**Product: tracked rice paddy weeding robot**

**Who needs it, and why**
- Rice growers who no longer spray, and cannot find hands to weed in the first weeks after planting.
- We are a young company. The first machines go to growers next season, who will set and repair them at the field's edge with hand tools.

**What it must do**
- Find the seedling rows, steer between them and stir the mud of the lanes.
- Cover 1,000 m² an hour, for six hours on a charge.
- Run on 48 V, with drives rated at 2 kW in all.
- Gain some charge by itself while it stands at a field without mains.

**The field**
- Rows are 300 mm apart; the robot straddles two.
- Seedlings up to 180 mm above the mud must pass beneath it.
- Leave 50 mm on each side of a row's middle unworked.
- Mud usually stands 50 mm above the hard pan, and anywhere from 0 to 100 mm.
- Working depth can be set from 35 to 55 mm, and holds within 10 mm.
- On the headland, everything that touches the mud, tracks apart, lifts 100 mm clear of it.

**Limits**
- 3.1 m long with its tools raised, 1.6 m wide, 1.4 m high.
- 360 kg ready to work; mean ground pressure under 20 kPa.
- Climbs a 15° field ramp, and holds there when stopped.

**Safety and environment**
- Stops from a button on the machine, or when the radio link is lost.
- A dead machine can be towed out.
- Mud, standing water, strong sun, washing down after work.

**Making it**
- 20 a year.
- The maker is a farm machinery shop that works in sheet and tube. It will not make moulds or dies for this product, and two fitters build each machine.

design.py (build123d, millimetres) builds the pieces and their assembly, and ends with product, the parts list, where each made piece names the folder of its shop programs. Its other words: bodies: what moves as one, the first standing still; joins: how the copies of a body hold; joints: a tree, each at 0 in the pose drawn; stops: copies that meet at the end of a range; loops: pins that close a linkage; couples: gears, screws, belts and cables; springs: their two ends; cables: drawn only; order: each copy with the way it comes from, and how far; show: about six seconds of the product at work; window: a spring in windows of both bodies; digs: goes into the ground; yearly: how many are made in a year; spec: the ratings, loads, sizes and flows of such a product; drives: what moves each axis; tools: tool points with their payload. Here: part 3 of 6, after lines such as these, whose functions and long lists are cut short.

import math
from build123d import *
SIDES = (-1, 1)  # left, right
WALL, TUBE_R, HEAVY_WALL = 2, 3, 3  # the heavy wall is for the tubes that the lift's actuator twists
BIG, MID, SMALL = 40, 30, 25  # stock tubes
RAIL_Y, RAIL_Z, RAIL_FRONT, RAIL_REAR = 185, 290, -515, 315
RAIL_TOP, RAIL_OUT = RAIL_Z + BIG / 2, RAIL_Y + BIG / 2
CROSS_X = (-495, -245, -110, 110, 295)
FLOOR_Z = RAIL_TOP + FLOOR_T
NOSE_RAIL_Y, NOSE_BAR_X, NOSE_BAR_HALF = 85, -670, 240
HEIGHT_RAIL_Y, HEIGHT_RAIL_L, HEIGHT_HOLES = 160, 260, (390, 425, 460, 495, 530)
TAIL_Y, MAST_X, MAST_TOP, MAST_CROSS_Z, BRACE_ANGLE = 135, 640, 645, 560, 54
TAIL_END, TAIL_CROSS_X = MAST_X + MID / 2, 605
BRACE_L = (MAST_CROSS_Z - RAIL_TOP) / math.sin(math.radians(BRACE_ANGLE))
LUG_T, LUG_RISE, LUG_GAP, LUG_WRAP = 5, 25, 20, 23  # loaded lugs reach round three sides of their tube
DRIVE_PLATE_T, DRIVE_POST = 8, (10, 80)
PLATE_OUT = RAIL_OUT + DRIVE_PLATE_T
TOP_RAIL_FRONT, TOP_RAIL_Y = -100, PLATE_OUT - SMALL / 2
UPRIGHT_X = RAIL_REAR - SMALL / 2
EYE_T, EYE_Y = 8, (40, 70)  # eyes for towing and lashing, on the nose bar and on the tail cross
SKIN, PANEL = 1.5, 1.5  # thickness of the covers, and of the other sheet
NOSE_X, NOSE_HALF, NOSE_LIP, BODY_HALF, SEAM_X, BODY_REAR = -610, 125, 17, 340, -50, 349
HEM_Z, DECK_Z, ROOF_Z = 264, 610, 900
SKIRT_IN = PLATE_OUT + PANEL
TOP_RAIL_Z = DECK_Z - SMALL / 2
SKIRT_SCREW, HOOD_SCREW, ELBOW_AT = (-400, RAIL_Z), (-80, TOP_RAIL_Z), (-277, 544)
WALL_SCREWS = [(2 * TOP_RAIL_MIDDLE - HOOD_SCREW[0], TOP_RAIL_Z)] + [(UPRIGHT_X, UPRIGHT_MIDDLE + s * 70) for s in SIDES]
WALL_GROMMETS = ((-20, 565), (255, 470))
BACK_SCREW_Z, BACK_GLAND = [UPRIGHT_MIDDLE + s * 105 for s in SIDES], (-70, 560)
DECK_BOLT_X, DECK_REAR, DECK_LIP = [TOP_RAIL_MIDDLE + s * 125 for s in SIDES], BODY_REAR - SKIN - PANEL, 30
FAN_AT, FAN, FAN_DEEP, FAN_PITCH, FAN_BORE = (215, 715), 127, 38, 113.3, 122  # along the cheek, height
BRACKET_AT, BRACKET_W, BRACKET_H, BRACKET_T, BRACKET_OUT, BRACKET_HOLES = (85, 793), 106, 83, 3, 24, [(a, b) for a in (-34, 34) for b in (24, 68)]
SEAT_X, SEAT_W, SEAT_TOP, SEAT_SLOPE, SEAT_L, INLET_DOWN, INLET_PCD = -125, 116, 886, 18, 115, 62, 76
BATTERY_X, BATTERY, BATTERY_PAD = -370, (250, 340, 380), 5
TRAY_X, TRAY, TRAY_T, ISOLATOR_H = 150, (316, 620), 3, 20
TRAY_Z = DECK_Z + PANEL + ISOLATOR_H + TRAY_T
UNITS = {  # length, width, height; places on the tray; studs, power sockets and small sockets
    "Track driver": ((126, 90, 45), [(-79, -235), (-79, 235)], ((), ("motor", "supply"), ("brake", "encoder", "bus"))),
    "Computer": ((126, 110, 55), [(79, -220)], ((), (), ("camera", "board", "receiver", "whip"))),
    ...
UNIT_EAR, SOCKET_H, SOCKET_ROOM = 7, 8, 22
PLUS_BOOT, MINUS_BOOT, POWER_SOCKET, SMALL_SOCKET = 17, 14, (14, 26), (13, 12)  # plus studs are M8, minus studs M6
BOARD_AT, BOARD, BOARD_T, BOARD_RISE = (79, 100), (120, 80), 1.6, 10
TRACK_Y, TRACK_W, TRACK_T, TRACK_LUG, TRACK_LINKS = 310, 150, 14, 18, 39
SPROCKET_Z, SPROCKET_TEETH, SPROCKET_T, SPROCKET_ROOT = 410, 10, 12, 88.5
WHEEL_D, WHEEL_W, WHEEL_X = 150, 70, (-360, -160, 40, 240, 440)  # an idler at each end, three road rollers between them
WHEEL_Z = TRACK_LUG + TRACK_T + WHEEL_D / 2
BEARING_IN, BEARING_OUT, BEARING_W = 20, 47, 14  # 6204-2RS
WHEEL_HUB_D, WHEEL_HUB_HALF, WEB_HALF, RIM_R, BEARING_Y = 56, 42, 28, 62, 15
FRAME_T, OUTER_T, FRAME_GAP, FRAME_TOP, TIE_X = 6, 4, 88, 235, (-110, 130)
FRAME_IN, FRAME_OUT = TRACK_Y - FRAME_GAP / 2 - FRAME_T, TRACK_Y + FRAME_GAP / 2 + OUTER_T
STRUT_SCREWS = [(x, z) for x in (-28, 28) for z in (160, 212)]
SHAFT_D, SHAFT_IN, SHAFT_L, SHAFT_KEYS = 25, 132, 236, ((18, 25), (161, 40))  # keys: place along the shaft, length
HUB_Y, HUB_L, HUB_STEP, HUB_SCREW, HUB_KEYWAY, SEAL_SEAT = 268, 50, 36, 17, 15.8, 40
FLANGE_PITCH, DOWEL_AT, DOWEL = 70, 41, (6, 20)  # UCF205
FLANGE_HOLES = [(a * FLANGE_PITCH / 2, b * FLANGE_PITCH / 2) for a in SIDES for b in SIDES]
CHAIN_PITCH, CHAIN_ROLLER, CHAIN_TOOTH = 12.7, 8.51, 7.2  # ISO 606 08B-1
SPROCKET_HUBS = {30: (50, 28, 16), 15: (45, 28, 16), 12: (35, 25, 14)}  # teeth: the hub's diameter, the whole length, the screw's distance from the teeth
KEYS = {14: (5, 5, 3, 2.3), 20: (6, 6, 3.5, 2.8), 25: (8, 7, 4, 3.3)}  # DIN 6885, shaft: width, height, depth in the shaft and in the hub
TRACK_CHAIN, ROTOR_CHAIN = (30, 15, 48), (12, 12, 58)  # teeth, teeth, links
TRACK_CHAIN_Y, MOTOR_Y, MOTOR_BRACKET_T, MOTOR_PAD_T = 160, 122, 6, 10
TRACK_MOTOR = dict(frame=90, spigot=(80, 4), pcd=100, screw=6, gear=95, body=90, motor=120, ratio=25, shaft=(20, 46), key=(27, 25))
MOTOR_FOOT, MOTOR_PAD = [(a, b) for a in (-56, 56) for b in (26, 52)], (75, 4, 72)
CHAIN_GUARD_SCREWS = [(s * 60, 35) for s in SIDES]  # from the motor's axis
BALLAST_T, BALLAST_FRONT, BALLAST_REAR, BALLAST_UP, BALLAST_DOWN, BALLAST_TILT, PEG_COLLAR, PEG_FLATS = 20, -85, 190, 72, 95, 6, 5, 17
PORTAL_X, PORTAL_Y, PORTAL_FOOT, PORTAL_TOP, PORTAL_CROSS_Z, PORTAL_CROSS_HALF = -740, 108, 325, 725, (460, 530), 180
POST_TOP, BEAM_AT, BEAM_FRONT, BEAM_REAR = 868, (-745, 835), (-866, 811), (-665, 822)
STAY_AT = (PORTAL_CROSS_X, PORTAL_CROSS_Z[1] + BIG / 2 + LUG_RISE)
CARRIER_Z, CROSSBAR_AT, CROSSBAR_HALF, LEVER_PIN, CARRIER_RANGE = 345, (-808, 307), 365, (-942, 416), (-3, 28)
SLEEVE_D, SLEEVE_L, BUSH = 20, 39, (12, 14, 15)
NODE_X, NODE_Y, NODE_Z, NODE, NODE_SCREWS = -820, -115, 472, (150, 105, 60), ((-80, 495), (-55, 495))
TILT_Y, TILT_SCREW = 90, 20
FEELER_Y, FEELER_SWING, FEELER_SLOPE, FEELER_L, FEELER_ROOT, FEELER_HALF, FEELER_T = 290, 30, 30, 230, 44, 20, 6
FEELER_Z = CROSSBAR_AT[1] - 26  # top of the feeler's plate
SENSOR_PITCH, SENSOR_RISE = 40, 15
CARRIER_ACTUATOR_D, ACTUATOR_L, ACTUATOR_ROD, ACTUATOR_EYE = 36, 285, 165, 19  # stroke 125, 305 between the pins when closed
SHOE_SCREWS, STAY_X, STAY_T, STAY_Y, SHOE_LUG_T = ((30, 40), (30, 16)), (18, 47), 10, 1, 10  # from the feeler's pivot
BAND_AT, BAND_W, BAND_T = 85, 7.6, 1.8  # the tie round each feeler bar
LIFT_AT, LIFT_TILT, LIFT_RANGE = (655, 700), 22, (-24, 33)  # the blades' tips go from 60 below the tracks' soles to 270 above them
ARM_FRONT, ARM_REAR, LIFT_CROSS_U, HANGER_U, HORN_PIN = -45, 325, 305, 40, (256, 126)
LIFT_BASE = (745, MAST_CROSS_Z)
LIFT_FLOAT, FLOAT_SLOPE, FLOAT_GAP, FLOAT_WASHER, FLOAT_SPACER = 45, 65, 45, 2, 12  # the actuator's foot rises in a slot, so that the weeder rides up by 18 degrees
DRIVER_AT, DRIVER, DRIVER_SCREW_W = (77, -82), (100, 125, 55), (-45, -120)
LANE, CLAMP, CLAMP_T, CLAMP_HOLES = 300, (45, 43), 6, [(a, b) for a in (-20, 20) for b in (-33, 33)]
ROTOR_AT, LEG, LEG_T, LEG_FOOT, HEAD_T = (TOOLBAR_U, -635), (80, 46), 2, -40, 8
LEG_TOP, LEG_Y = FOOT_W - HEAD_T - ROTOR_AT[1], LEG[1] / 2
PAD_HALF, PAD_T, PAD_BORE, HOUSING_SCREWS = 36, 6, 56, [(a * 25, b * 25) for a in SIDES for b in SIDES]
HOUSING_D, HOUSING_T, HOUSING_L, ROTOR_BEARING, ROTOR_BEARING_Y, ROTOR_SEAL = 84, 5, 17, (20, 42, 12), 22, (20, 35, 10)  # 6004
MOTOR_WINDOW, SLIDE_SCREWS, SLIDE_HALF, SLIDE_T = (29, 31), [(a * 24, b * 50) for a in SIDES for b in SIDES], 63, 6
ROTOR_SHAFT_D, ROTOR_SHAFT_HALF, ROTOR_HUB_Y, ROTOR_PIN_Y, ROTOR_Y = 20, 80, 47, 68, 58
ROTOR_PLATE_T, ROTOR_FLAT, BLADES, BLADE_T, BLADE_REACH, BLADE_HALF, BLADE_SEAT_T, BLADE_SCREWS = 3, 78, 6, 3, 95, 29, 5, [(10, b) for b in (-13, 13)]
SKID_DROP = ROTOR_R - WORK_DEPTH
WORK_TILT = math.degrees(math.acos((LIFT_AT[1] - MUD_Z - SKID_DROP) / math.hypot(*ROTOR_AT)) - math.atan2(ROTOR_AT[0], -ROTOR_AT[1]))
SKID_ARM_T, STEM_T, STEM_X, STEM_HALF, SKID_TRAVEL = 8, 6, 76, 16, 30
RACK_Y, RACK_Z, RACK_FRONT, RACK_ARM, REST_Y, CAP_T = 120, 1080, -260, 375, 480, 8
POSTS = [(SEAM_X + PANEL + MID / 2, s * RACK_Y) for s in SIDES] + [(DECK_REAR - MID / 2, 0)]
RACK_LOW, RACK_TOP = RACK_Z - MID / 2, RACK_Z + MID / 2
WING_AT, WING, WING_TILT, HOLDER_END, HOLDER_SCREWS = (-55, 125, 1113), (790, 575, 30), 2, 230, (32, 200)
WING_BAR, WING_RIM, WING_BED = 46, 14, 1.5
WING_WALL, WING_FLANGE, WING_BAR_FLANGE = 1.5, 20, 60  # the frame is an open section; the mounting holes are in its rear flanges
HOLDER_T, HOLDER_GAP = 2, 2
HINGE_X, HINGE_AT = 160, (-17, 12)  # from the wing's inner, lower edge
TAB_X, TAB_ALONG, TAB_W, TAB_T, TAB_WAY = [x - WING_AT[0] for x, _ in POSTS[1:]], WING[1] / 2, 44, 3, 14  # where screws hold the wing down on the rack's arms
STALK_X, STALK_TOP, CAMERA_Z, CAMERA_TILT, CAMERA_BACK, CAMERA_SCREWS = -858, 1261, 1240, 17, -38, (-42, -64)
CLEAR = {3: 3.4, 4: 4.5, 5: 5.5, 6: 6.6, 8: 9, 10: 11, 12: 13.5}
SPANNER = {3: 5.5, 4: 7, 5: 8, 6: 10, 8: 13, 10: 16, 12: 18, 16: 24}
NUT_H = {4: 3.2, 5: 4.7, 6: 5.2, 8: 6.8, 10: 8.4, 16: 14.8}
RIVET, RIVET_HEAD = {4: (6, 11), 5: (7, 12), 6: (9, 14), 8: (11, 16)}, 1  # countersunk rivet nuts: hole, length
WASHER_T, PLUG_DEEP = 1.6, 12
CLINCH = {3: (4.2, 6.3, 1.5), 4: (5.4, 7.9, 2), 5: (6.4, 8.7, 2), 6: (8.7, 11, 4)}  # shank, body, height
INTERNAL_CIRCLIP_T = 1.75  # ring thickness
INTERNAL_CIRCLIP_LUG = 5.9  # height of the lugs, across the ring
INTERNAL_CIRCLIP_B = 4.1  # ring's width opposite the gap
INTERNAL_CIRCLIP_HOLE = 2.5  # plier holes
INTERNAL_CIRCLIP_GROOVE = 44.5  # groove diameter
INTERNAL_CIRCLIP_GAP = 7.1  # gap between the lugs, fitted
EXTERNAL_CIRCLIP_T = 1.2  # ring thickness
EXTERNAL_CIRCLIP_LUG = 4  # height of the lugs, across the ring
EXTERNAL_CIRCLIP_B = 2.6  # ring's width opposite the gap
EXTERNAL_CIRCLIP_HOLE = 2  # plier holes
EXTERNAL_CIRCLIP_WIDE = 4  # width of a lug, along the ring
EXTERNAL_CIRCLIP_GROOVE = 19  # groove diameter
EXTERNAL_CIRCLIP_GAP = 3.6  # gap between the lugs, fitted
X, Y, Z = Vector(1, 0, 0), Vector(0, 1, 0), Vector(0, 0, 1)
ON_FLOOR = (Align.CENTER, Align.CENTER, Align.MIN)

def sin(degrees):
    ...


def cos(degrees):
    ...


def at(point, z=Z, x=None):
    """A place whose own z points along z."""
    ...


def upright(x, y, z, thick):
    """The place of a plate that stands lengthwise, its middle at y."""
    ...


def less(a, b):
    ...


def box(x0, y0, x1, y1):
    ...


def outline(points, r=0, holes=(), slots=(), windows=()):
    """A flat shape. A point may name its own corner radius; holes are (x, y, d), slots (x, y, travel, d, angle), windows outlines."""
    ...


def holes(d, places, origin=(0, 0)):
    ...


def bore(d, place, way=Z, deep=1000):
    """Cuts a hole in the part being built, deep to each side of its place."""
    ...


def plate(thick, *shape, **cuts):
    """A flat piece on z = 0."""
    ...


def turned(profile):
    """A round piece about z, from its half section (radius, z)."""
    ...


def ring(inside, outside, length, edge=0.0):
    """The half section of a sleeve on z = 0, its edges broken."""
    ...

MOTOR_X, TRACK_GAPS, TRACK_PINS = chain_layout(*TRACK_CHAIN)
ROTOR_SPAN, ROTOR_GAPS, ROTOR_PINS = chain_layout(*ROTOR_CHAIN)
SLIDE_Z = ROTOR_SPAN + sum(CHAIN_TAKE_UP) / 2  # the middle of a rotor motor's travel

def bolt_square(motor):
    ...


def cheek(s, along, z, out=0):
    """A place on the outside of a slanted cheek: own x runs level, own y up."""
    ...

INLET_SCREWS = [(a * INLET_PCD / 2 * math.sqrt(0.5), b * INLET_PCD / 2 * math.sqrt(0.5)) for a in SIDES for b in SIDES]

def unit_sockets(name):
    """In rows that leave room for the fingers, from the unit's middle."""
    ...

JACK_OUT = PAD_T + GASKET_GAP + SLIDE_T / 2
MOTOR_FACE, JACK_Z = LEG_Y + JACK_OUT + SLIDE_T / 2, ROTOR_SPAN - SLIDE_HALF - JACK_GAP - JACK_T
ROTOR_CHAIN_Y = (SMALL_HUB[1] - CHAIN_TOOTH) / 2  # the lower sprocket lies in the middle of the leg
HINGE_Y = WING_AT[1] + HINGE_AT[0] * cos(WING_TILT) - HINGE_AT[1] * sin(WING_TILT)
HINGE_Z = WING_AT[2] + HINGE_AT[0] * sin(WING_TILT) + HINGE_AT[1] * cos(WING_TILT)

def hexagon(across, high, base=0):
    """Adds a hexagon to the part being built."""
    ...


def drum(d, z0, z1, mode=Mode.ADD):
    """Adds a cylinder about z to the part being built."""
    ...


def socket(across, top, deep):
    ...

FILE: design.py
def make_button_screw(d, length):
    r, high = {4: 3.8, 5: 4.75, 6: 5.25}[d], 0.55 * d
    with BuildPart() as part:
        add(turned([(0, -length), (d / 2, -length), (d / 2, 0), (r, 0), (r, 0.15 * high), (0.8 * r, 0.65 * high), (0.45 * r, high), (0, high)]))
        socket({4: 2.5, 5: 3, 6: 4}[d], high, 0.6 * high)
    return part.part


def make_set_screw(d, length):
    with BuildPart() as part:
        drum(d, -length, 0)
        socket(d / 2, 0, 0.4 * length)
    return part.part


def make_shoulder_screw(d, length):
    """ISO 7379."""
    with BuildPart() as part:
        drum(d + 6, 0, d - 3)
        drum(d - 0.03, -length, 0)
        drum(d - 2, -length - d - 4, -length)
        socket(d / 2, d - 3, 4)
    return part.part


def make_nut(d):
    with BuildPart() as part:
        hexagon(SPANNER[d], NUT_H[d])
        bore(d, (0, 0, 0))
    return part.part


def make_lock_nut(d):
    with BuildPart() as part:
        hexagon(SPANNER[d], NUT_H[d])
        drum(0.93 * SPANNER[d], NUT_H[d], NUT_H[d] + max(1.8, 0.3 * d))
        bore(d, (0, 0, 0))
    return part.part


def make_flange_nut():
    """DIN 6923, M6."""
    with BuildPart() as part:
        hexagon(SPANNER[6], 6)
        add(turned([(0, 0), (7.1, 0), (7.1, 1.1), (4.9, 2.2), (0, 2.2)]))
        bore(6, (0, 0, 0))
    return part.part


def make_clinch_nut(d):
    shank, body, high = CLINCH[d]
    return turned([(d / 2, -0.9), (shank / 2, -0.9), (shank / 2, 0), (body / 2, 0), (body / 2, high), (d / 2, high)])


def make_rivet_nut(d):
    hole, length = RIVET[d]
    return turned([(d / 2, -length), (hole / 2 - 0.4, -length), (hole / 2, 0.4 - length), (hole / 2, -RIVET_HEAD), (hole / 2 + RIVET_HEAD, 0), (d / 2, 0)])


def make_sleeve(inside, outside, length):
    return turned(ring(inside, outside, length))


def make_rod(d, length):
    with BuildPart() as part:
        drum(d, -length, 0)
    return part.part


def make_magnet():
    with BuildPart() as part:
        drum(6, 0, 3)
    return part.part


def make_e_clip():
    with BuildPart() as part:
        add(turned(ring(9, 18.5, 1.1)))
        extrude(outline([(0, -3.8), (10, -5), (10, 5), (0, 3.8)]), 1.1, dir=Z, mode=Mode.SUBTRACT)
    return part.part


def make_internal_circlip_ring():
    outer = INTERNAL_CIRCLIP_GROOVE / 2  # it presses on the groove's floor
    reach, across = outer - INTERNAL_CIRCLIP_LUG + INTERNAL_CIRCLIP_HOLE, INTERNAL_CIRCLIP_GAP / 2 + INTERNAL_CIRCLIP_HOLE  # a plier hole from the middle of the ring, and of the gap
    turn = math.asin(across / reach)
    with BuildPart() as ring:
        with BuildSketch() as flat:
            Circle(outer + INTERNAL_CIRCLIP_B)
            with Locations((0, -0.2 * INTERNAL_CIRCLIP_B)):
                Circle(outer - 0.8 * INTERNAL_CIRCLIP_B, mode=Mode.SUBTRACT)  # off centre: the ring thins towards its lugs
            with Locations(Location((0, 0, 0), (0, 0, math.degrees(turn)))):
                with Locations((-INTERNAL_CIRCLIP_GAP / 4, -outer)):
                    Rectangle(2 * INTERNAL_CIRCLIP_HOLE + INTERNAL_CIRCLIP_GAP / 2, 2 * INTERNAL_CIRCLIP_LUG)
            mirror(about=Plane.YZ)
            Circle(outer, mode=Mode.INTERSECT)
            Rectangle(INTERNAL_CIRCLIP_GAP, 2 * outer, align=(Align.CENTER, Align.MAX), mode=Mode.SUBTRACT)
            fillet(flat.vertices(), 0.2 * INTERNAL_CIRCLIP_B)
            with Locations(*[(side * across, -reach * math.cos(turn)) for side in (-1, 1)]):
                Circle(INTERNAL_CIRCLIP_HOLE / 2, mode=Mode.SUBTRACT)  # for the pliers
        extrude(amount=INTERNAL_CIRCLIP_T)
    return ring.part


def make_external_circlip_ring():
    inner = EXTERNAL_CIRCLIP_GROOVE / 2  # it sits on the groove's floor
    across = EXTERNAL_CIRCLIP_GAP / 2 + EXTERNAL_CIRCLIP_WIDE / 2  # from the middle to a plier hole
    with BuildPart() as ring:
        with BuildSketch() as flat:
            with Locations((0, 0.2 * EXTERNAL_CIRCLIP_B)):
                Circle(inner + 0.8 * EXTERNAL_CIRCLIP_B)  # off centre: the ring thins towards its lugs
            with Locations((-across, -0.6 * inner), (across, -0.6 * inner)):
                Rectangle(EXTERNAL_CIRCLIP_WIDE, inner + EXTERNAL_CIRCLIP_LUG, align=(Align.CENTER, Align.MAX))
            Circle(inner + EXTERNAL_CIRCLIP_LUG, mode=Mode.INTERSECT)
            Circle(inner, mode=Mode.SUBTRACT)
            Rectangle(EXTERNAL_CIRCLIP_GAP, inner + 2 * EXTERNAL_CIRCLIP_LUG, align=(Align.CENTER, Align.MAX), mode=Mode.SUBTRACT)
            fillet(flat.vertices(), 0.15 * EXTERNAL_CIRCLIP_B)
            down = math.sqrt((inner + EXTERNAL_CIRCLIP_LUG - EXTERNAL_CIRCLIP_HOLE) ** 2 - across**2)
            with Locations((-across, -down), (across, -down)):
                Circle(EXTERNAL_CIRCLIP_HOLE / 2, mode=Mode.SUBTRACT)  # for the pliers
        extrude(amount=EXTERNAL_CIRCLIP_T)
    return ring.part


def make_o_ring(inside, cord):
    with BuildPart() as part:
        Torus((inside + cord) / 2, cord / 2)
    return part.part


def make_feeler_band():
    half = SMALL / 2
    with BuildPart() as part:
        with BuildSketch():
            RectangleRounded(SMALL + 2 * BAND_T, SMALL + 2 * BAND_T, TUBE_R + BAND_T)
            add(outline(box(half, -5, half + 8, 5), 1))  # its head
            RectangleRounded(SMALL, SMALL, TUBE_R, mode=Mode.SUBTRACT)
        extrude(amount=BAND_W)
    return part.part


def make_key(width, high, length):
    with BuildPart() as part:
        with BuildSketch():
            SlotOverall(length, width)
        extrude(amount=high)
    return part.part


def make_shaft_seal(d, outside):
    a, b = d / 2, outside / 2
    return turned([(a, 0), (b, 0), (b, 7), (b - 1.5, 7), (b - 1.5, 2), (a + 2.5, 2), (a + 2.5, 6), (a, 5), (a + 0.8, 2.5)])


def make_cassette_seal(d, outside, width):
    a, b = d / 2, outside / 2
    return turned([(a, 0), (b, 0), (b, width), (b - 2, width), (b - 2, width - 1), (b - 3, width - 1), (b - 3, width), (a, width)])


def make_flange_housing():
    """UCF205 with its outer ring and seals. The inner ones' dowel holes are drilled in a jig that centres on the bore."""
    with BuildPart() as part:
        extrude(outline(box(-47.5, -47.5, 47.5, 47.5), 12.5, holes=holes(12, FLANGE_HOLES) + holes(DOWEL[0], [(0, s * DOWEL_AT) for s in SIDES])), 14, dir=Z)
        add(turned([(0, 14), (33.5, 14), (31, 27), (0, 27)]))
        with Locations(at((32, 0, 21), X)):
            Cylinder(3, 16)  # grease nipple
        drum(33.8, 0, 27, Mode.SUBTRACT)
        drum(46, 0, 7.5, Mode.SUBTRACT)
        drum(46, 24.5, 27, Mode.SUBTRACT)
    return part.part


INSERT = (33.7, 1.7, 35.8)  # rim, from, to


def make_insert_ring(d):
    rim, low, high = INSERT
    with BuildPart() as part:
        drum(rim, low, high)
        bore(d, (0, 0, 0))
        bore(6, (rim / 2, 0, high - 4.5), X, 7)
    return part.part


def make_chain_sprocket(teeth, d, gap, pinned=False):
    """08B-1, finish bored; the keyway and its set screw, or the cross hole, lie toward +x, a tooth gap at the angle given."""
    r, seat = CHAIN_PITCH / 2 / sin(180 / teeth), CHAIN_ROLLER / 2 + 0.2
    (width, _, _, deep), (hub, length, screw) = KEYS[d], SPROCKET_HUBS[teeth]
    with BuildPart() as part:
        with BuildSketch(Plane.XY.offset(-CHAIN_TOOTH / 2)):
            Circle(r + 2.6)
            with PolarLocations(r, teeth, start_angle=gap):
                Circle(seat, mode=Mode.SUBTRACT)
                Polygon((-1.5, -4.1), (4, -5.9), (4, 5.9), (-1.5, 4.1), align=None, mode=Mode.SUBTRACT)
        extrude(amount=CHAIN_TOOTH)
        drum(hub, 0, length - CHAIN_TOOTH / 2)
        bore(d, (0, 0, 0))
        bore(6, (0 if pinned else 30, 0, screw), X, 30)
        if not pinned:
            extrude(outline(box(0, -width / 2, d / 2 + deep, width / 2)), 30, both=True, mode=Mode.SUBTRACT)
    return part.part


def make_chain(pins):
    with BuildPart() as part:
        with BuildSketch(mode=Mode.PRIVATE) as plates:
            with Locations(*pins):
                Circle(5.9)
            with Locations(*[Location((p + q) / 2, (0, 0, math.degrees(math.atan2(q.Y - p.Y, q.X - p.X)))) for p, q in zip(pins, pins[1:] + pins[:1])]):
                Rectangle(CHAIN_PITCH, 9.4)
        for z in (-7.3, 3.9):
            extrude(Plane.XY.offset(z) * plates.sketch, 3.4, dir=Z)
        with Locations(*pins):
            Cylinder(CHAIN_ROLLER / 2, 7.8)
    return part.part


def make_reducer_case(m):
    half = m["frame"] / 2
    with BuildPart() as part:
        for z in (-14, -m["gear"]):
            extrude(Plane.XY.offset(z) * outline(box(-half, -half, half, half), 8), 14, dir=Z)
        drum(m["frame"] - 4, -m["gear"], 0)
        drum(m["spigot"][0], 0, m["spigot"][1])
        drum(m["shaft"][0] + 0.1, -30, m["spigot"][1], Mode.SUBTRACT)
        drum(m["frame"] - 24, -62, -30, Mode.SUBTRACT)
        drum(14.2, -m["gear"], -62, Mode.SUBTRACT)
        for x, y in bolt_square(m):
            bore(m["screw"], (x, y, 0), Z, 13)
    return part.part


def make_reducer_output(m):
    """Planet carrier and output shaft, with its key toward +x."""
    (d, out), (place, length) = m["shaft"], m["key"]
    width, high, deep, _ = KEYS[d]
    with BuildPart() as part:
        drum(d, -31, out)
        drum(m["frame"] - 26, -61, -30.1)
        with BuildSketch(Plane((d / 2 - deep, 0, place), x_dir=Z, z_dir=X)):
            SlotOverall(length, width)
        extrude(amount=high)
    return part.part


def make_motor_stator(m):
    half, front, back = m["body"] / 2 - 2, -m["gear"], -m["gear"] - m["motor"]
    with BuildPart() as part:
        shape = [(a * half, b * (half - 12)) if k == (a == b) else (a * (half - 12), b * half) for a, b in ((1, -1), (1, 1), (-1, 1), (-1, -1)) for k in (True, False)]
        extrude(Plane.XY.offset(back) * outline(shape, 3), m["motor"], dir=Z)
        drum(46, back + 15, front - 15, Mode.SUBTRACT)
        drum(14.1, back, front, Mode.SUBTRACT)
    return part.part


def make_motor_rotor(m, tail):
    back = -m["gear"] - m["motor"]
    with BuildPart() as part:
        drum(14, back - tail, -61.5)
        drum(45, back + 15.1, -m["gear"] - 15.1)
    return part.part


BRAKE_L, ENCODER_L = 38, 24


def make_motor_brake(m):
    top = -m["gear"] - m["motor"]
    with BuildPart() as part:
        add(turned([(7.2, top), (38, top), (38, top - BRAKE_L + 2), (36, top - BRAKE_L), (7.2, top - BRAKE_L)]))
        with Locations(at((-21, -21, top - BRAKE_L / 2), -X - Y)):
            add(turned([(0, 0), (4, 0), (4, 35), (7, 35), (7, 55), (0, 55)]))  # the hand release, which latches open for towing
    return part.part


def make_motor_encoder(m, start):
    top = -m["gear"] - m["motor"] - start
    return turned([(7.2, top), (29, top), (29, top - ENCODER_L + 2), (27, top - ENCODER_L), (0, top - ENCODER_L), (0, top - 18), (7.2, top - 18)])


def make_actuator_case(d):
    """In-line screw actuator: the rear eye's pin lies along y, and the rod leaves toward +z."""
    length = ACTUATOR_L
    with BuildPart() as part:
        extrude(Plane.XZ * outline(box(-12, -12, 12, 28), 11), ACTUATOR_EYE / 2, both=True)
        add(turned([(0, 22), (d / 2 - 4, 22), (d / 2, 27), (d / 2, 0.48 * length), (d / 2 - 2, 0.48 * length + 3), (d / 2 - 2, length), (9.55, length), (9.55, length - 6), (11.05, length - 6), (11.05, length - 165), (0, length - 165)]))
        bore(10.1, (0, 0, 0), Y)
    return part.part


def make_actuator_rod():
    """Its eye is at the origin, and the rod runs toward -z to the screw nut."""
    length = ACTUATOR_ROD
    with BuildPart() as part:
        add(turned([(0, 12), (7.5, 12), (9.5, 10), (9.5, 12 - length), (11, 12 - length), (11, -length), (0, -length)]))
        bore(10.1, (0, 0, 0), Y)
    return part.part


STAY_L = math.dist(STAY_AT, BEAM_REAR)


def make_beam_stay():
    with BuildPart() as part:
        drum(16, 8, STAY_L - 8)
        drum(24, 25, 150)
        for z in (0, STAY_L):
            extrude(Plane.XZ * outline(box(-11, z - 12, 11, z + 12), 10), LUG_GAP / 2, both=True)
            bore(10.1, (0, 0, z), Y)
    return part.part


def track_line():
    """The pitch line of a track, clockwise from the apex: its wheels as (centre, radius), and the angles of the normals of the straights that follow them."""
    wheels = [(Vector(0, SPROCKET_Z), SPROCKET_ROOT + TRACK_T / 2)] + [(Vector(x, WHEEL_Z), (WHEEL_D + TRACK_T) / 2) for x in (WHEEL_X[-1], WHEEL_X[0])]
    normals = []
    for (a, ra), (b, rb) in zip(wheels, wheels[1:] + wheels[:1]):
        normals.append(math.degrees(math.atan2((b - a).Y, (b - a).X) + math.acos((ra - rb) / (b - a).length)))
    return wheels, normals


def track_band(out):
    """All that lies inside the track's pitch line, grown by out."""
    wheels, normals = track_line()
    with BuildSketch() as band:
        with BuildLine():
            for k, (c, r) in enumerate(wheels):
                start, end = normals[k - 1], normals[k]
                ThreePointArc(*[c + Vector(cos(a), sin(a)) * (r + out) for a in (start, start - (start - end) % 360 / 2, end)])
                c2, r2 = wheels[(k + 1) % 3]
                Line(c + Vector(cos(end), sin(end)) * (r + out), c2 + Vector(cos(end), sin(end)) * (r2 + out))
        make_face()
    return band.sketch


def track_places(shift):
    """One place a link, own y outward; shift is a share of the pitch."""
    wheels, normals = track_line()
    legs = []
    for k, (c, r) in enumerate(wheels):
        (c2, r2), start, n = wheels[(k + 1) % 3], normals[k - 1], normals[k]
        legs.append((math.radians((start - n) % 360) * r, c, r, start, True))
        legs.append((math.sqrt((c2 - c).length ** 2 - (r - r2) ** 2), c, r, n, False))
    total, places = sum(leg[0] for leg in legs), []
    apex = math.radians((normals[2] - 90) % 360) * wheels[0][1]
    for link in range(TRACK_LINKS):
        s = (apex + (link + shift) * total / TRACK_LINKS) % total
        for length, c, r, a, arc in legs:
            if s <= length:
                a -= math.degrees(s / r) * arc
                places.append(Location(c + Vector(cos(a), sin(a)) * r + Vector(sin(a), -cos(a)) * s * (not arc), (0, 0, a - 90)))
                break
            s -= length
    return places


def make_track():
    """Corded rubber with steel cores: windows for the sprocket, guide horns inside, two rows of staggered lugs."""
    half = TRACK_T / 2

    def row(shift, shape, within=None):
        with BuildSketch() as features:
            with Locations(*track_places(shift)):
                add(outline(shape))
            if within:
                add(within, mode=Mode.INTERSECT)
        return features.sketch

    lug, tread = [(-20, 0), (20, 0), (9, 27), (-9, 27)], track_band(half + TRACK_LUG)
    with BuildPart() as part:
        extrude(track_band(half), TRACK_W / 2, both=True)
        extrude(track_band(-half), TRACK_W / 2, both=True, mode=Mode.SUBTRACT)
        for s in SIDES:
            extrude(Plane.XY.offset(s * 16) * row(0.5 + s / 4, lug, tread), 48, dir=Z * s)
            extrude(Plane.XY.offset(s * 8.5) * row(0.5, [(-12, -3), (-6, -23), (6, -23), (12, -3)]), 8, dir=Z * s)
        extrude(row(0, box(-14, -12, 14, 12)), 7.5, both=True, mode=Mode.SUBTRACT)
    return part.part


def make_battery():
    l, w, h = BATTERY
    with BuildPart() as part:
        extrude(outline(box(-l / 2, -w / 2, l / 2, w / 2), 10), h, dir=Z)
        with Locations((85, -70, h), (85, 70, h)):
            Cylinder(10, 14, align=ON_FLOOR)  # terminals under their boots
        with Locations(*[(0, s * w / 2, h - 50) for s in SIDES]):
            Box(120, 50, 35, mode=Mode.SUBTRACT)  # grips
    return part.part


CODED = [(name, plug) for kind in (2, 1) for name, (_, _, kinds) in UNITS.items() for plug in kinds[kind]]


def coded_socket(size, code):
    """Three grooves, in a pattern that no other socket of its size has: a plug fits nowhere else."""
    a, b = size[0] / 2, size[1] / 2
    left, low, right = 1 - b + 2 * (code % 5), 3 - a + 2 * (code // 5 % 4), 3 - b + 3 * (code // 20 % 2)
    return [(-a, -b), (low, -b), (low, 1.5 - b), (low + 1.5, 1.5 - b), (low + 1.5, -b), (a, -b), (a, right), (a - 1.5, right), (a - 1.5, right + 1.5), (a, right + 1.5),
            (a, b - 3), (a - 3, b), (-a, b), (-a, left + 1.5), (1.5 - a, left + 1.5), (1.5 - a, left), (-a, left)]


def make_unit(name, fins=0):
    """A cased electronic unit with two screw ears."""
    (l, w, h), _, (studs, power, _) = UNITS[name]
    with BuildPart() as part:
        ears = outline(box(-l / 2 - 2 * UNIT_EAR, -w / 2, l / 2 + 2 * UNIT_EAR, w / 2), 3, holes=holes(CLEAR[4], [(s * (l / 2 + UNIT_EAR), 0) for s in SIDES]))
        extrude(ears, 3, dir=Z)
        extrude(outline(box(-l / 2, -w / 2, l / 2, w / 2), 26 if l == w else 3), h, dir=Z)
        if fins:
            with Locations((0, 0, h)):
                with GridLocations(1, w / (fins + 1), 1, fins):
                    Box(l, 5, 20, mode=Mode.SUBTRACT)
        for plug, (x, y) in unit_sockets(name).items():
            with Locations((x, y, h - 12)):
                if plug in studs:
                    Cylinder((MINUS_BOOT if plug in ("minus", "return") else PLUS_BOOT) / 2, 12 + SOCKET_H, align=ON_FLOOR)
                else:
                    add(plate(12 + SOCKET_H, coded_socket(POWER_SOCKET if plug in power else SMALL_SOCKET, CODED.index((name, plug)))))
    return part.part


def make_sealed_box(size, tapped, glands):
    """A die-cast box on z = 0 with its lid on top; tapped holes in its back, glands as (place, way, d)."""
    l, w, h = size
    with BuildPart() as part:
        extrude(outline(box(-l / 2, -w / 2, l / 2, w / 2), 6), h, dir=Z)
        chamfer(part.edges().group_by(Axis.Z)[-1], 2)
        extrude(Plane.XY.offset(h - 13) * outline(box(-l, -w, l, w), windows=[box(1 - l / 2, 1 - w / 2, l / 2 - 1, w / 2 - 1)]), 1, dir=Z, mode=Mode.SUBTRACT)
        for x, y in tapped:
            bore(5, (x, y, 0), Z, 12)
        for place, way, d in glands:
            with Locations(at(place, way)):
                Cylinder(d / 2, 2 * GLAND_H)
    return part.part


GLAND_H = 14
NODE_GLANDS = [((x, NODE[1] / 2, 24), Y, d) for x, d in ((-50, 18), (-15, 28), (20, 18), (52, 18))]
DRIVER_GLANDS = [((x, s * DRIVER[1] / 2, 24), s * Y, d) for x, s, d in ((5, 1, 24), (32, -1, 18), (7, -1, 18), (-18, -1, 18))]


def make_sensor_node():
    return make_sealed_box(NODE, [(NODE_Y - y, z - NODE_Z) for y, z in NODE_SCREWS], NODE_GLANDS)


def make_rotor_driver():
    return make_sealed_box(DRIVER, [less((HANGER_U, w), DRIVER_AT) for w in DRIVER_SCREW_W], DRIVER_GLANDS)


def make_buffer(d, high, stud=0, tapped=0):
    with BuildPart() as part:
        drum(d, 0, high)
        if stud:
            drum(stud, -10, 0)
        if tapped:
            bore(6, (0, 0, high if stud else 0), Z, tapped)
    return part.part


def make_standoff():
    with BuildPart() as part:
        hexagon(5.5, BOARD_RISE)
        drum(3, -6, 0)
        bore(3, (0, 0, BOARD_RISE), Z, 7)
    return part.part


def make_gland(d):
    high = 28 if d == 16 else 20
    with BuildPart() as part:
        hexagon(d + 4, 6)
        add(turned([(0, -9), (d / 2, -9), (d / 2, 0), (d / 2 + 1.5, 0), (d / 2 + 1.5, high - 4), (d / 2 - 0.5, high), (0, high)]))
        bore({16: 10, 20: 14.5, 25: 19}[d], (0, 0, 0))
    return part.part


def make_elbow_gland():
    """The cable leaves toward +x."""
    with BuildPart() as part:
        add(turned([(0, -9), (8, -9), (8, 0), (19, 0), (19, 3), (12, 5), (12, 26), (8, 30), (0, 30)]))
        with Locations(at((0, 0, 17), X)):
            Cylinder(10, 40, align=ON_FLOOR)
        bore(11, (0, 0, 0), Z, 23)
        bore(11, (25, 0, 17), X, 25)
    return part.part


def make_panel_nut(d):
    with BuildPart() as part:
        hexagon(d + 5, 5)
        bore(d, (0, 0, 0))
    return part.part


def make_grommet(hole, inside, sheet):
    a, b, c = inside / 2, hole / 2, hole / 2 + 3.5
    return turned([(a, -2), (c, -2), (c, 0), (b, 0), (b, sheet), (c, sheet), (c, sheet + 2), (a, sheet + 2)])


def make_tube_plug(w, h):
    with BuildPart() as part:
        extrude(outline(box(-w / 2, -h / 2, w / 2, h / 2), TUBE_R), 3, dir=Z)
        extrude(outline(box(WALL - w / 2, WALL - h / 2, w / 2 - WALL, h / 2 - WALL), TUBE_R - WALL), PLUG_DEEP, dir=-Z)
        extrude(outline(box(5 - w / 2, 5 - h / 2, w / 2 - 5, h / 2 - 5), 1), PLUG_DEEP, dir=-Z, mode=Mode.SUBTRACT)
    return part.part

def make_fan_frame():
    """The struts lie on z = 0, the frame behind them."""
    corners = [(a * FAN_PITCH / 2, b * FAN_PITCH / 2) for a in SIDES for b in SIDES]
    with BuildPart() as part:
        extrude(outline(box(-FAN / 2, -FAN / 2, FAN / 2, FAN / 2), 6, holes=[(0, 0, FAN_BORE)] + holes(CLEAR[4], corners)), FAN_DEEP, dir=-Z)
        drum(50, -4, 0)
        with BuildSketch():
            with PolarLocations(42, 3, start_angle=30):
                Rectangle(40, 5)
        extrude(amount=-4)
        drum(8, -24, 0)
    return part.part


def make_fan_rotor():
    with BuildPart() as part:
        drum(50, -35, -5)
        drum(8.1, -24.1, 0, Mode.SUBTRACT)
        with BuildSketch(*[Plane(Rot(0, 0, k * 360 / 7) * Pos(22, 0, -20) * Rot(0, 90, 0) * Rot(0, 0, 58)) for k in range(7)]):
            Rectangle(42, 1.6)
        extrude(amount=35)
    return part.part


def make_fan_guard():
    reach = FAN_PITCH * math.sqrt(0.5)
    with BuildPart() as part:
        with BuildSketch():
            with PolarLocations(reach / 2 + 8, 4, start_angle=45):
                Rectangle(reach - 18, 4)
            with PolarLocations(reach, 4, start_angle=45):
                Circle(4.6)
                Circle(2.3, mode=Mode.SUBTRACT)
            Circle(18)
        extrude(amount=1.6)
        for r in range(20, 70, 8):
            add(turned([(r - 0.9, 1.6), (r + 0.9, 1.6), (r + 0.9, 3.2), (r - 0.9, 3.2)]))
    return part.part


def make_charge_inlet():
    with BuildPart() as part:
        add(turned([(0, -22), (23, -22), (23, 0), (45, 0), (45, 4), (31, 4), (29, 18), (24, 20), (24, 34), (21, 37), (0, 37)]))
        with Locations((0, 0, 39)):
            Box(34, 8, 8)
        for x, y in INLET_SCREWS:
            bore(CLEAR[4], (x, y, 0))
    return part.part


def make_isolator():
    with BuildPart() as part:
        add(turned([(0, -45), (10.5, -45), (10.5, -12), (11, -12), (11, 0), (21, 0), (21, 5), (9, 7), (9, 14), (0, 14)]))
        extrude(Plane.XY.offset(14) * outline(box(-20, -5, 20, 5), 3), 14, dir=Z)
    return part.part


def make_hatch_knob():
    with BuildPart() as part:
        add(turned([(0, -10), (3, -10), (3, 0), (12, 0), (12, 4), (9, 7), (9, 13), (0, 13)]))
        with BuildSketch(Plane.XY.offset(13)):
            Circle(15)
            with PolarLocations(14, 6):
                Circle(6)
        extrude(amount=14)
    return part.part


def make_stop_button():
    return turned([(0, -47), (10.5, -47), (10.5, -13), (11, -13), (11, 0), (14.75, 0), (14.75, 11), (9, 11), (9, 20), (20, 20), (20, 32), (14, 39), (0, 39)])


def stud_mounted(shape):
    """An aerial on an M16 x 1.5 socket."""
    return turned([(0, -24), (7, -24), (7, -12), (8, -12), (8, 0), *shape])


def make_rod_aerial():
    return stud_mounted([(14, 0), (14, 45), (10, 52), (10, 310), (7, 314), (0, 314)])


def make_whip_aerial():
    return stud_mounted([(13, 0), (13, 22), (6, 30), (6, 122), (4, 125), (0, 125)])


def make_satellite_receiver():
    return stud_mounted([(24, 0), (24, 42), (19, 48), (0, 48)])


def make_camera():
    with BuildPart() as part:
        extrude(Plane.XY.offset(-122) * outline(box(CAMERA_BACK - 54, -30, CAMERA_BACK, 30), 8), 94, dir=Z)
        chamfer(part.edges().group_by(Axis.Z)[-1], 4)
        with Locations((CAMERA_BACK - 27, 0, -122)):
            Cylinder(18, 12)
            Cylinder(14, 13, mode=Mode.SUBTRACT)  # the lens looks down at the rows
        for z in CAMERA_SCREWS:
            bore(4, (CAMERA_BACK, 0, z), X, 10)
    return part.part


def make_line_plug(lead, d, length):
    a, b = lead / 2, d / 2
    half = [(b, 4), (b - 1, 4), (b - 1, length / 2 - 5), (a + 1, length / 2), (a, length / 2)]
    return turned([(r, length / 2 + s * z) for s in SIDES for r, z in half[::s]])


def make_tilt_sensor():
    """Its foot lies on z = 0, the barrel along x."""
    with BuildPart() as part:
        extrude(outline(box(-30, -10, 30, 40), 4, holes=holes(CLEAR[5], [(s * TILT_SCREW, 0) for s in SIDES])), 4, dir=Z)
        with Locations(at((0, 33, 25), X)):
            Cylinder(22, 62)
            Cylinder(9, 90)
    return part.part


def make_angle_sensor():
    with BuildPart() as part:
        with BuildSketch():
            SlotCenterToCenter(SENSOR_PITCH, 12)
            with GridLocations(SENSOR_PITCH, 1, 2, 1):
                Circle(CLEAR[4] / 2, mode=Mode.SUBTRACT)
        extrude(amount=4)
        drum(28, 0, 11)
    return part.part


WING_HOLES = [(s * x, TAB_ALONG) for s in SIDES for x in TAB_X] + [(s * TAB_X[1], y) for s in SIDES for near in HOLDER_SCREWS for y in (near, WING[1] - near)]


def pane(inset, s=1):
    """One of the two fields of a solar panel."""
    return outline(box(s * (WING_BAR / 2 + inset), WING_RIM + inset, s * (WING[0] / 2 - WING_RIM - inset), WING[1] - WING_RIM - inset))


def make_wing_bed():
    with BuildPart() as part:
        extrude(Plane.XY.offset(WING[2] - 6 - WING_BED) * pane(0), 4 + WING_BED, dir=Z)
        extrude(pane(4), WING[2], dir=Z, mode=Mode.SUBTRACT)
        extrude(Plane.XY.offset(WING[2] - 6) * pane(WING_BED), 4, dir=Z, mode=Mode.SUBTRACT)
    return part.part


def make_wing_frame():
    """A solar panel's frame with its middle bar; the inner, lower edge is the x axis."""
    (l, w, h), t, shelf = WING, WING_WALL, WING[2] - 6 - WING_BED
    with BuildPart() as part:
        extrude(outline(box(-l / 2, 0, l / 2, w)), h, dir=Z)
        for s in SIDES:
            extrude(Plane.XY.offset(t) * outline(box(s * t / 2, t, s * (l / 2 - t), w - t)), h - 2 * t, dir=Z, mode=Mode.SUBTRACT)
            extrude(outline(box(s * WING_BAR_FLANGE / 2, WING_FLANGE, s * (l / 2 - WING_FLANGE), w - WING_FLANGE)), t, dir=Z, mode=Mode.SUBTRACT)
            extrude(Plane.XY.offset(shelf - t) * pane(-t, s), h - shelf, dir=Z)  # the rebate for the laminate
            extrude(Plane.XY.offset(t) * pane(4, s), h, dir=Z, mode=Mode.SUBTRACT)
            extrude(Plane.XY.offset(shelf) * pane(0, s), h, dir=Z, mode=Mode.SUBTRACT)
        for x, y in WING_HOLES:
            bore(6.5, (x, y, 0), Z, 2 * t)
        with Locations(*[at((s * x, w, z), Y) for s in SIDES for x in (12, l / 2 - 10) for z in (8, 20)]):
            Cylinder(3, 3)  # heads of the screws that hold the frame together
    return part.part


def make_wing_laminate():
    with BuildPart() as part:
        extrude(Plane.XY.offset(WING[2] - 6) * pane(WING_BED), 4, dir=Z)
    return part.part


def make_wing_cells():
    l, w, h = WING
    pitch_x, pitch_y = (l / 2 - WING_RIM - WING_BAR / 2 - 16) / 4, (w - 44) / 6
    with BuildPart() as part:
        with BuildSketch(Plane.XY.offset(h - 2)):
            with Locations(((l / 2 - WING_RIM + WING_BAR / 2) / 2, w / 2)):
                with GridLocations(pitch_x, pitch_y, 4, 6):
                    Rectangle(pitch_x - 4, pitch_y - 4)
                with GridLocations(pitch_x, 1, 4, 1):
                    Rectangle(2, 5 * pitch_y)
                Rectangle(3 * pitch_x, 5)
        extrude(amount=0.4)
    return part.part


def make_wing_junction():
    with BuildPart() as part:
        extrude(Plane.XY.offset(WING[2] - 6) * outline(box(-40, -30, 40, 30), 5), 30, dir=-Z)
    return part.part


# ---------------------------------------------------------------- where each copy stands; left before right, front before rear


def along_x(x, y, z):
    return at((x, y, z), X, Y)


def along_y(x, y, z):
    return at((x, y, z), Y, X)


def across(x, y=0, z=0):
    """The place of a plate that stands crosswise, from x rearward."""
    return at((x, y, z), X, Y)


def aim(a, b, origin=None):
    """A place in the middle plane whose own z runs from a to b."""
    way = Vector(b[0] - a[0], 0, b[1] - a[1])
    x, z = origin or a
    return at((x, 0, z), way, Y.cross(way))


LIFT = Pos(LIFT_AT[0], 0, LIFT_AT[1]) * Rot(0, -LIFT_TILT, 0)
HORN_AT = tuple((LIFT * Pos(HORN_PIN[0], 0, HORN_PIN[1])).position)[::2]
WEEDER = LIFT * Pos(ROTOR_AT[0], 0, ROTOR_AT[1])
LUGS = [s * (LUG_GAP + LUG_T) / 2 for s in SIDES]
FORKS = [s * (BIG + LUG_T) / 2 for s in SIDES]
MOTOR_BASES = [at((s * MOTOR_X, s * MOTOR_Y, RAIL_TOP), Z, -s * X) for s in SIDES]  # the left motor lies ahead of the shafts, the right one behind
MOTORS = [at((s * MOTOR_X, s * MOTOR_Y, SPROCKET_Z), s * Y, s * X) for s in SIDES]
CHAINS = [at((0, s * TRACK_CHAIN_Y, SPROCKET_Z), -s * Y, s * X) for s in SIDES]
SHAFTS = [at((0, s * SHAFT_IN, SPROCKET_Z), s * Y, s * X) for s in SIDES]
HUBS = [at((0, s * HUB_Y, SPROCKET_Z), s * Y, s * X) for s in SIDES]
INNER_UNITS, OUTER_UNITS = ([at((0, s * y, SPROCKET_Z), -s * Y, Z) for s in SIDES] for y in (RAIL_OUT, FRAME_OUT))
STRUT_BOLTS = [at((x, s * (FRAME_OUT - OUTER_T), z), -s * Y) for s in SIDES for x, z in STRUT_SCREWS]
BRACKET_FEET = [p * Pos(x, y, MOTOR_PAD_T + MOTOR_BRACKET_T) for p in MOTOR_BASES for x, y in MOTOR_FOOT]
FRAME_FACES = [(s * y, f * s * Y) for s in SIDES for y, f in ((FRAME_IN, -1), (FRAME_OUT, 1))]
WHEELS = [along_y(x, s * TRACK_Y, WHEEL_Z) for s in SIDES for x in WHEEL_X]
WHEEL_BEARINGS = [p * Pos(0, 0, z) for p in WHEELS for z in (-BEARING_Y - BEARING_W, BEARING_Y)]
BRACKETS = [cheek(s, *BRACKET_AT) for s in SIDES]
SEAT = at((SEAT_X, -BODY_HALF, SEAT_TOP), (0, -cos(SEAT_SLOPE), sin(SEAT_SLOPE)), X)
TRAY_TOP = Pos(TRAY_X, 0, TRAY_Z)
BALLAST = [Pos(NOSE_BAR_X, s * (NOSE_BAR_HALF + PEG_COLLAR + (k + 0.5) * BALLAST_T), RAIL_Z) * Rot(0, BALLAST_TILT, 0) for s in SIDES for k in (0, 1)]
FEELERS = [Pos(CROSSBAR_AT[0], s * FEELER_Y, FEELER_Z) for s in SIDES]
FEELER_BARS = [p * at((-FEELER_ROOT, 0, -FEELER_T), (-cos(FEELER_SLOPE), 0, -sin(FEELER_SLOPE)), (sin(FEELER_SLOPE), 0, -cos(FEELER_SLOPE))) for p in FEELERS]
FEELER_TOPS = [at((CROSSBAR_AT[0], s * FEELER_Y, CROSSBAR_AT[1] + MID / 2), Z, Y) for s in SIDES]
SLEEVES = ([along_y(PORTAL_X, s * PORTAL_Y - SLEEVE_L / 2, CARRIER_Z) for s in SIDES] + [Pos(CROSSBAR_AT[0], s * FEELER_Y, CROSSBAR_AT[1] - SLEEVE_L / 2) for s in SIDES]
           + [LIFT * along_y(0, s * TAIL_Y - SLEEVE_L / 2, 0) for s in SIDES])
PIVOTS = [at((x, s * (y + BIG / 2 + LUG_T), z), s * Y) for x, y, z in ((PORTAL_X, PORTAL_Y, CARRIER_Z), (LIFT_AT[0], TAIL_Y, LIFT_AT[1])) for s in SIDES]
PINS = [at((x, -LUG_GAP / 2 - LUG_T, z), -Y) for x, z in (BEAM_AT, BEAM_REAR, STAY_AT, BEAM_FRONT, HORN_AT)]
SLOT_PINS = [(at((x, 0, z), -Y), gap + 2 * (LUG_T + FLOAT_WASHER) + 1) for (x, z), gap in ((LEVER_PIN, LUG_GAP), (LIFT_BASE, FLOAT_GAP))]  # middle, shoulder
TILTS = [at((CROSSBAR_AT[0] - MID / 2, s * TILT_Y, CROSSBAR_AT[1]), -X, -Y) for s in SIDES]
NODE_BOX, DRIVER_BOX = at((NODE_X, NODE_Y, NODE_Z), -X, -Y), LIFT * at((DRIVER_AT[0], -TAIL_Y - MID / 2, DRIVER_AT[1]), -Y, X)
LANES = [WEEDER * Pos(0, y, 0) for y in (-LANE, 0, LANE)]
HALVES = [(p, s) for p in LANES for s in SIDES]
CLAMPS = [p * Pos(0, 0, LEG_TOP + HEAD_T + MID) for p in LANES]
GUARDS = [p * Rot(0, 0, 90 - 90 * s) for p, s in HALVES]
HOUSINGS = [p * at((0, s * (LEG_Y + PAD_T), 0), s * Y) for p, s in HALVES]
ROTOR_BEARINGS = [p * at((0, s * ROTOR_BEARING_Y, 0), s * Y) for p, s in HALVES]
ROTOR_HUBS = [p * at((0, s * ROTOR_HUB_Y, 0), s * Y, Z) for p, s in HALVES]
ROTORS = [p * at((0, s * ROTOR_Y, 0), Y, Z) * Rot(0, 0, 180 / BLADES) for p, s in HALVES]
SEATS = [p * Rot(0, 0, k * 360 / BLADES) * across(ROTOR_FLAT) for p in ROTORS for k in range(BLADES)]
ROTOR_DRIVES, ROTOR_CHAINS = ([p * at((0, y, z), -Y, Z) for p in LANES] for y, z in ((MOTOR_FACE, ROTOR_SPAN), (ROTOR_CHAIN_Y, 0)))
UPPER_SPROCKETS = [p * at((0, ROTOR_CHAIN_Y, ROTOR_SPAN), Y, Z) for p in LANES]
SLIDE_SEATS = [p * along_y(x, MOTOR_FACE, SLIDE_Z + z) for p in LANES for x, z in SLIDE_SCREWS]
JACKS = [p * at((0, LEG_Y + JACK_OUT, JACK_Z), -Z) for p in LANES]
SKIDS = [p * Rot(0, WORK_TILT, 0) * Pos(0, 0, -SKID_DROP) for p in LANES]
SKID_SEATS = [p * along_y(e * STEM_X, SKID_ARM_T / 2 + STEM_T, SKID_DROP) for p in SKIDS for e in SIDES]
CHAIN_GUARDS = [p * Pos(0, 0, SPROCKET_Z - RAIL_TOP) for p in MOTOR_BASES]
STAYS = [p * Pos(0, s * STAY_Y, 0) for p, s in zip(FEELERS, SIDES)]
WINGS = [at((WING_AT[0], s * WING_AT[1], WING_AT[2]), (0, -s * sin(WING_TILT), cos(WING_TILT)), s * X) for s in SIDES]
HINGES = [at((WING_AT[0] + e * (HINGE_X + LUG_T), s * HINGE_Y, HINGE_Z), e * X) for s in SIDES for e in SIDES]
HALF_WINGS = [p * Pos(x, 0, 0) for p in WINGS for x in (0, WING_RIM - (WING[0] + WING_BAR) / 2)]
RESTS = [(x, s * REST_Y) for s in SIDES for x in (POSTS[0][0], POSTS[2][0])]
PANEL_SCREWS = [p * at((e * TAB_X[1], y, -HOLDER_T), -Z) for p in WINGS for e in SIDES for y in HOLDER_SCREWS]
TAB_SCREWS = [p * at((s * x, TAB_ALONG, -TAB_T), -Z) for p, s in zip(WINGS, SIDES) for x in TAB_X]
CAMERA = Pos(STALK_X, 0, CAMERA_Z) * Rot(0, CAMERA_TILT, 0)
AERIAL_TOP = RACK_TOP + 3


def behind(places, grip):
    """The nuts of those bolts."""
    return [p * Pos(0, 0, -grip) * Rot(180, 0, 0) for p in places]


AT = {
    "Main rail": [along_x(RAIL_FRONT, s * RAIL_Y, RAIL_Z) for s in SIDES],
    "Cross member": [along_y(x, BIG / 2 - RAIL_Y, RAIL_Z) for x in CROSS_X],
    "Nose rail": [along_x(NOSE_BAR_X + BIG / 2, s * NOSE_RAIL_Y, RAIL_Z) for s in SIDES],
    "Nose bar": [along_y(NOSE_BAR_X, -NOSE_BAR_HALF, RAIL_Z)],
    "Height rail": [Pos(NOSE_BAR_X, s * HEIGHT_RAIL_Y, RAIL_TOP) for s in SIDES],
    "Ballast peg": [at((NOSE_BAR_X, s * NOSE_BAR_HALF, RAIL_Z), s * Y, X.rotate(Axis.Y, BALLAST_TILT)) for s in SIDES],
    "Tail rail": [along_x(RAIL_REAR, s * TAIL_Y, RAIL_Z) for s in SIDES],
    "Tail cross": [along_y(TAIL_CROSS_X, BIG / 2 - TAIL_Y, RAIL_Z)],
    "Mast upright": [Pos(MAST_X, s * TAIL_Y, RAIL_TOP) for s in SIDES],
    "Mast brace": [at((MAST_X - MID / 2 - BRACE_L * cos(BRACE_ANGLE), s * TAIL_Y, RAIL_TOP), (cos(BRACE_ANGLE), 0, sin(BRACE_ANGLE)), (-sin(BRACE_ANGLE), 0, cos(BRACE_ANGLE))) for s in SIDES],
    "Mast cross": [along_y(MAST_X, BIG / 2 - TAIL_Y, MAST_CROSS_Z)],
    "Mast fork": [upright(LIFT_AT[0], s * TAIL_Y + y, LIFT_AT[1], LUG_T) for s in SIDES for y in FORKS],
    "Lift lug": [at((MAST_X, (s * (FLOAT_GAP + LUG_T) + LUG_T) / 2, LIFT_BASE[1]), -Y, -Z) for s in SIDES],
    "Tow eye": [at((x + e * BIG / 2, s * y - EYE_T / 2, RAIL_Z), Y, e * X) for e, x, y in zip(SIDES, (NOSE_BAR_X, TAIL_CROSS_X), EYE_Y) for s in SIDES],
    "Stay lug": [upright(STAY_AT[0], y, STAY_AT[1], LUG_T) for y in LUGS],
    "Floor pan": [Pos(0, 0, RAIL_TOP)],
    "Drive plate": [upright(0, s * (RAIL_OUT + DRIVE_PLATE_T / 2), SPROCKET_Z, DRIVE_PLATE_T) for s in SIDES],
    "Top rail": [at((x, s * TOP_RAIL_Y, TOP_RAIL_Z), s * X, s * Y) for s, x in zip(SIDES, (RAIL_REAR, TOP_RAIL_FRONT))],
    "Rear upright": [at((UPRIGHT_X, s * TOP_RAIL_Y, z), s * Z) for s, z in zip(SIDES, (DECK_Z - SMALL, FLOOR_Z))],
    "Wall rivet nut": [at((x, s * PLATE_OUT, z), s * Y) for s in SIDES for x, z in (HOOD_SCREW, *WALL_SCREWS)],
    "Back rivet nut": [at((RAIL_REAR, s * TOP_RAIL_Y, z), X) for s in SIDES for z in BACK_SCREW_Z],
    "Deck rivet nut": [Pos(x, s * TOP_RAIL_Y, DECK_Z) for s in SIDES for x in DECK_BOLT_X],
    "Battery rivet nut": [Pos(BATTERY_X, s * RAIL_Y, RAIL_TOP) for s in SIDES],
    "Portal rivet nut": [at((NOSE_BAR_X - MID / 2, s * HEIGHT_RAIL_Y, z), -X) for s in SIDES for z in HEIGHT_HOLES],
    "Mast plug": [Pos(MAST_X, s * TAIL_Y, MAST_TOP) for s in SIDES],
    "Square plug": [Pos(NOSE_BAR_X, s * HEIGHT_RAIL_Y, RAIL_TOP + HEIGHT_RAIL_L) for s in SIDES] + [Pos(STALK_X, 0, STALK_TOP)],
    "Motor pad": MOTOR_BASES[:1],
    "Long motor pad": MOTOR_BASES[1:],
    "Skirt pad": [at((SKIRT_SCREW[0], s * RAIL_OUT, SKIRT_SCREW[1]), s * Y) for s in SIDES],
    "Battery tray": [Pos(BATTERY_X, 0, FLOOR_Z)],
    # track drives
    "Track shaft seal": [at((0, s * PLATE_OUT, SPROCKET_Z), -s * Y) for s in SIDES],
    "Left wall": [upright(0, -PLATE_OUT - PANEL / 2, 0, PANEL)],
    "Right wall": [upright(0, PLATE_OUT + PANEL / 2, 0, PANEL)],
    "Wall screw": [at((x, s * SKIRT_IN, z), s * Y) for s in SIDES for x, z in WALL_SCREWS],
    "Wall grommet": [at((x, -PLATE_OUT, z), -Y) for x, z in WALL_GROMMETS],
    "Flange unit housing": INNER_UNITS + OUTER_UNITS,
    "Flange unit ring": INNER_UNITS + OUTER_UNITS,
    "Flange unit grub screw": [p * at((SHAFT_D / 2 + 4.99, 0, INSERT[2] - 4.5), X) for p in INNER_UNITS + OUTER_UNITS],
    "Flange unit dowel": [p * Pos(0, s * DOWEL_AT, DOWEL[1] - DRIVE_PLATE_T) for p in INNER_UNITS for s in SIDES],
    "Inner unit bolt": [p * at((x, y, -DRIVE_PLATE_T - PANEL), -Z) for p in INNER_UNITS for x, y in FLANGE_HOLES],
    "Outer unit bolt": [p * at((x, y, -FRAME_T), -Z) for p in OUTER_UNITS for x, y in FLANGE_HOLES],
    "Flange unit nut": [p * Pos(x, y, 14) for p in INNER_UNITS + OUTER_UNITS for x, y in FLANGE_HOLES],
    "Track shaft": SHAFTS,
    "Chain key": [p * at((SHAFT_D / 2 - 4, 0, SHAFT_KEYS[0][0]), X, Z) for p in SHAFTS],
    "Hub key": [p * at((SHAFT_D / 2 - 4, 0, SHAFT_KEYS[1][0]), X, Z) for p in SHAFTS],
    "Shaft sprocket": CHAINS,
    "Motor sprocket": [p * Pos(MOTOR_X, 0, 0) for p in CHAINS],
    "Sprocket set screw": [p * at((x + r, 0, SPROCKET_HUBS[teeth][2]), X) for p in CHAINS for x, r, teeth in zip((0, MOTOR_X), (25.5, 22.5), TRACK_CHAIN)],
    "Track chain": CHAINS,
    "Motor bracket": [p * Pos(0, 0, MOTOR_PAD_T) for p in MOTOR_BASES],
    "Bracket washer": BRACKET_FEET,
    "Bracket screw": [p * Pos(0, 0, WASHER_T) for p in BRACKET_FEET],
    "Track reducer": MOTORS,
    "Track reducer output": MOTORS,
    "Track motor stator": MOTORS,
    "Track motor rotor": MOTORS,
    "Track brake": MOTORS,
    "Track encoder": MOTORS,
    "Motor screw": [p * Pos(x, y, MOTOR_BRACKET_T) for p in MOTORS for x, y in bolt_square(TRACK_MOTOR)],
    "Left chain guard": CHAIN_GUARDS[:1],
    "Right chain guard": CHAIN_GUARDS[1:],
    "Chain guard screw": [p * along_y(x, PANEL, z) for p in CHAIN_GUARDS for x, z in CHAIN_GUARD_SCREWS],
    # track units
    "Inner side plate": [upright(0, s * (FRAME_IN + FRAME_T / 2), 0, FRAME_T) for s in SIDES],
    "Outer side plate": [upright(0, s * (FRAME_OUT - OUTER_T / 2), 0, OUTER_T) for s in SIDES],
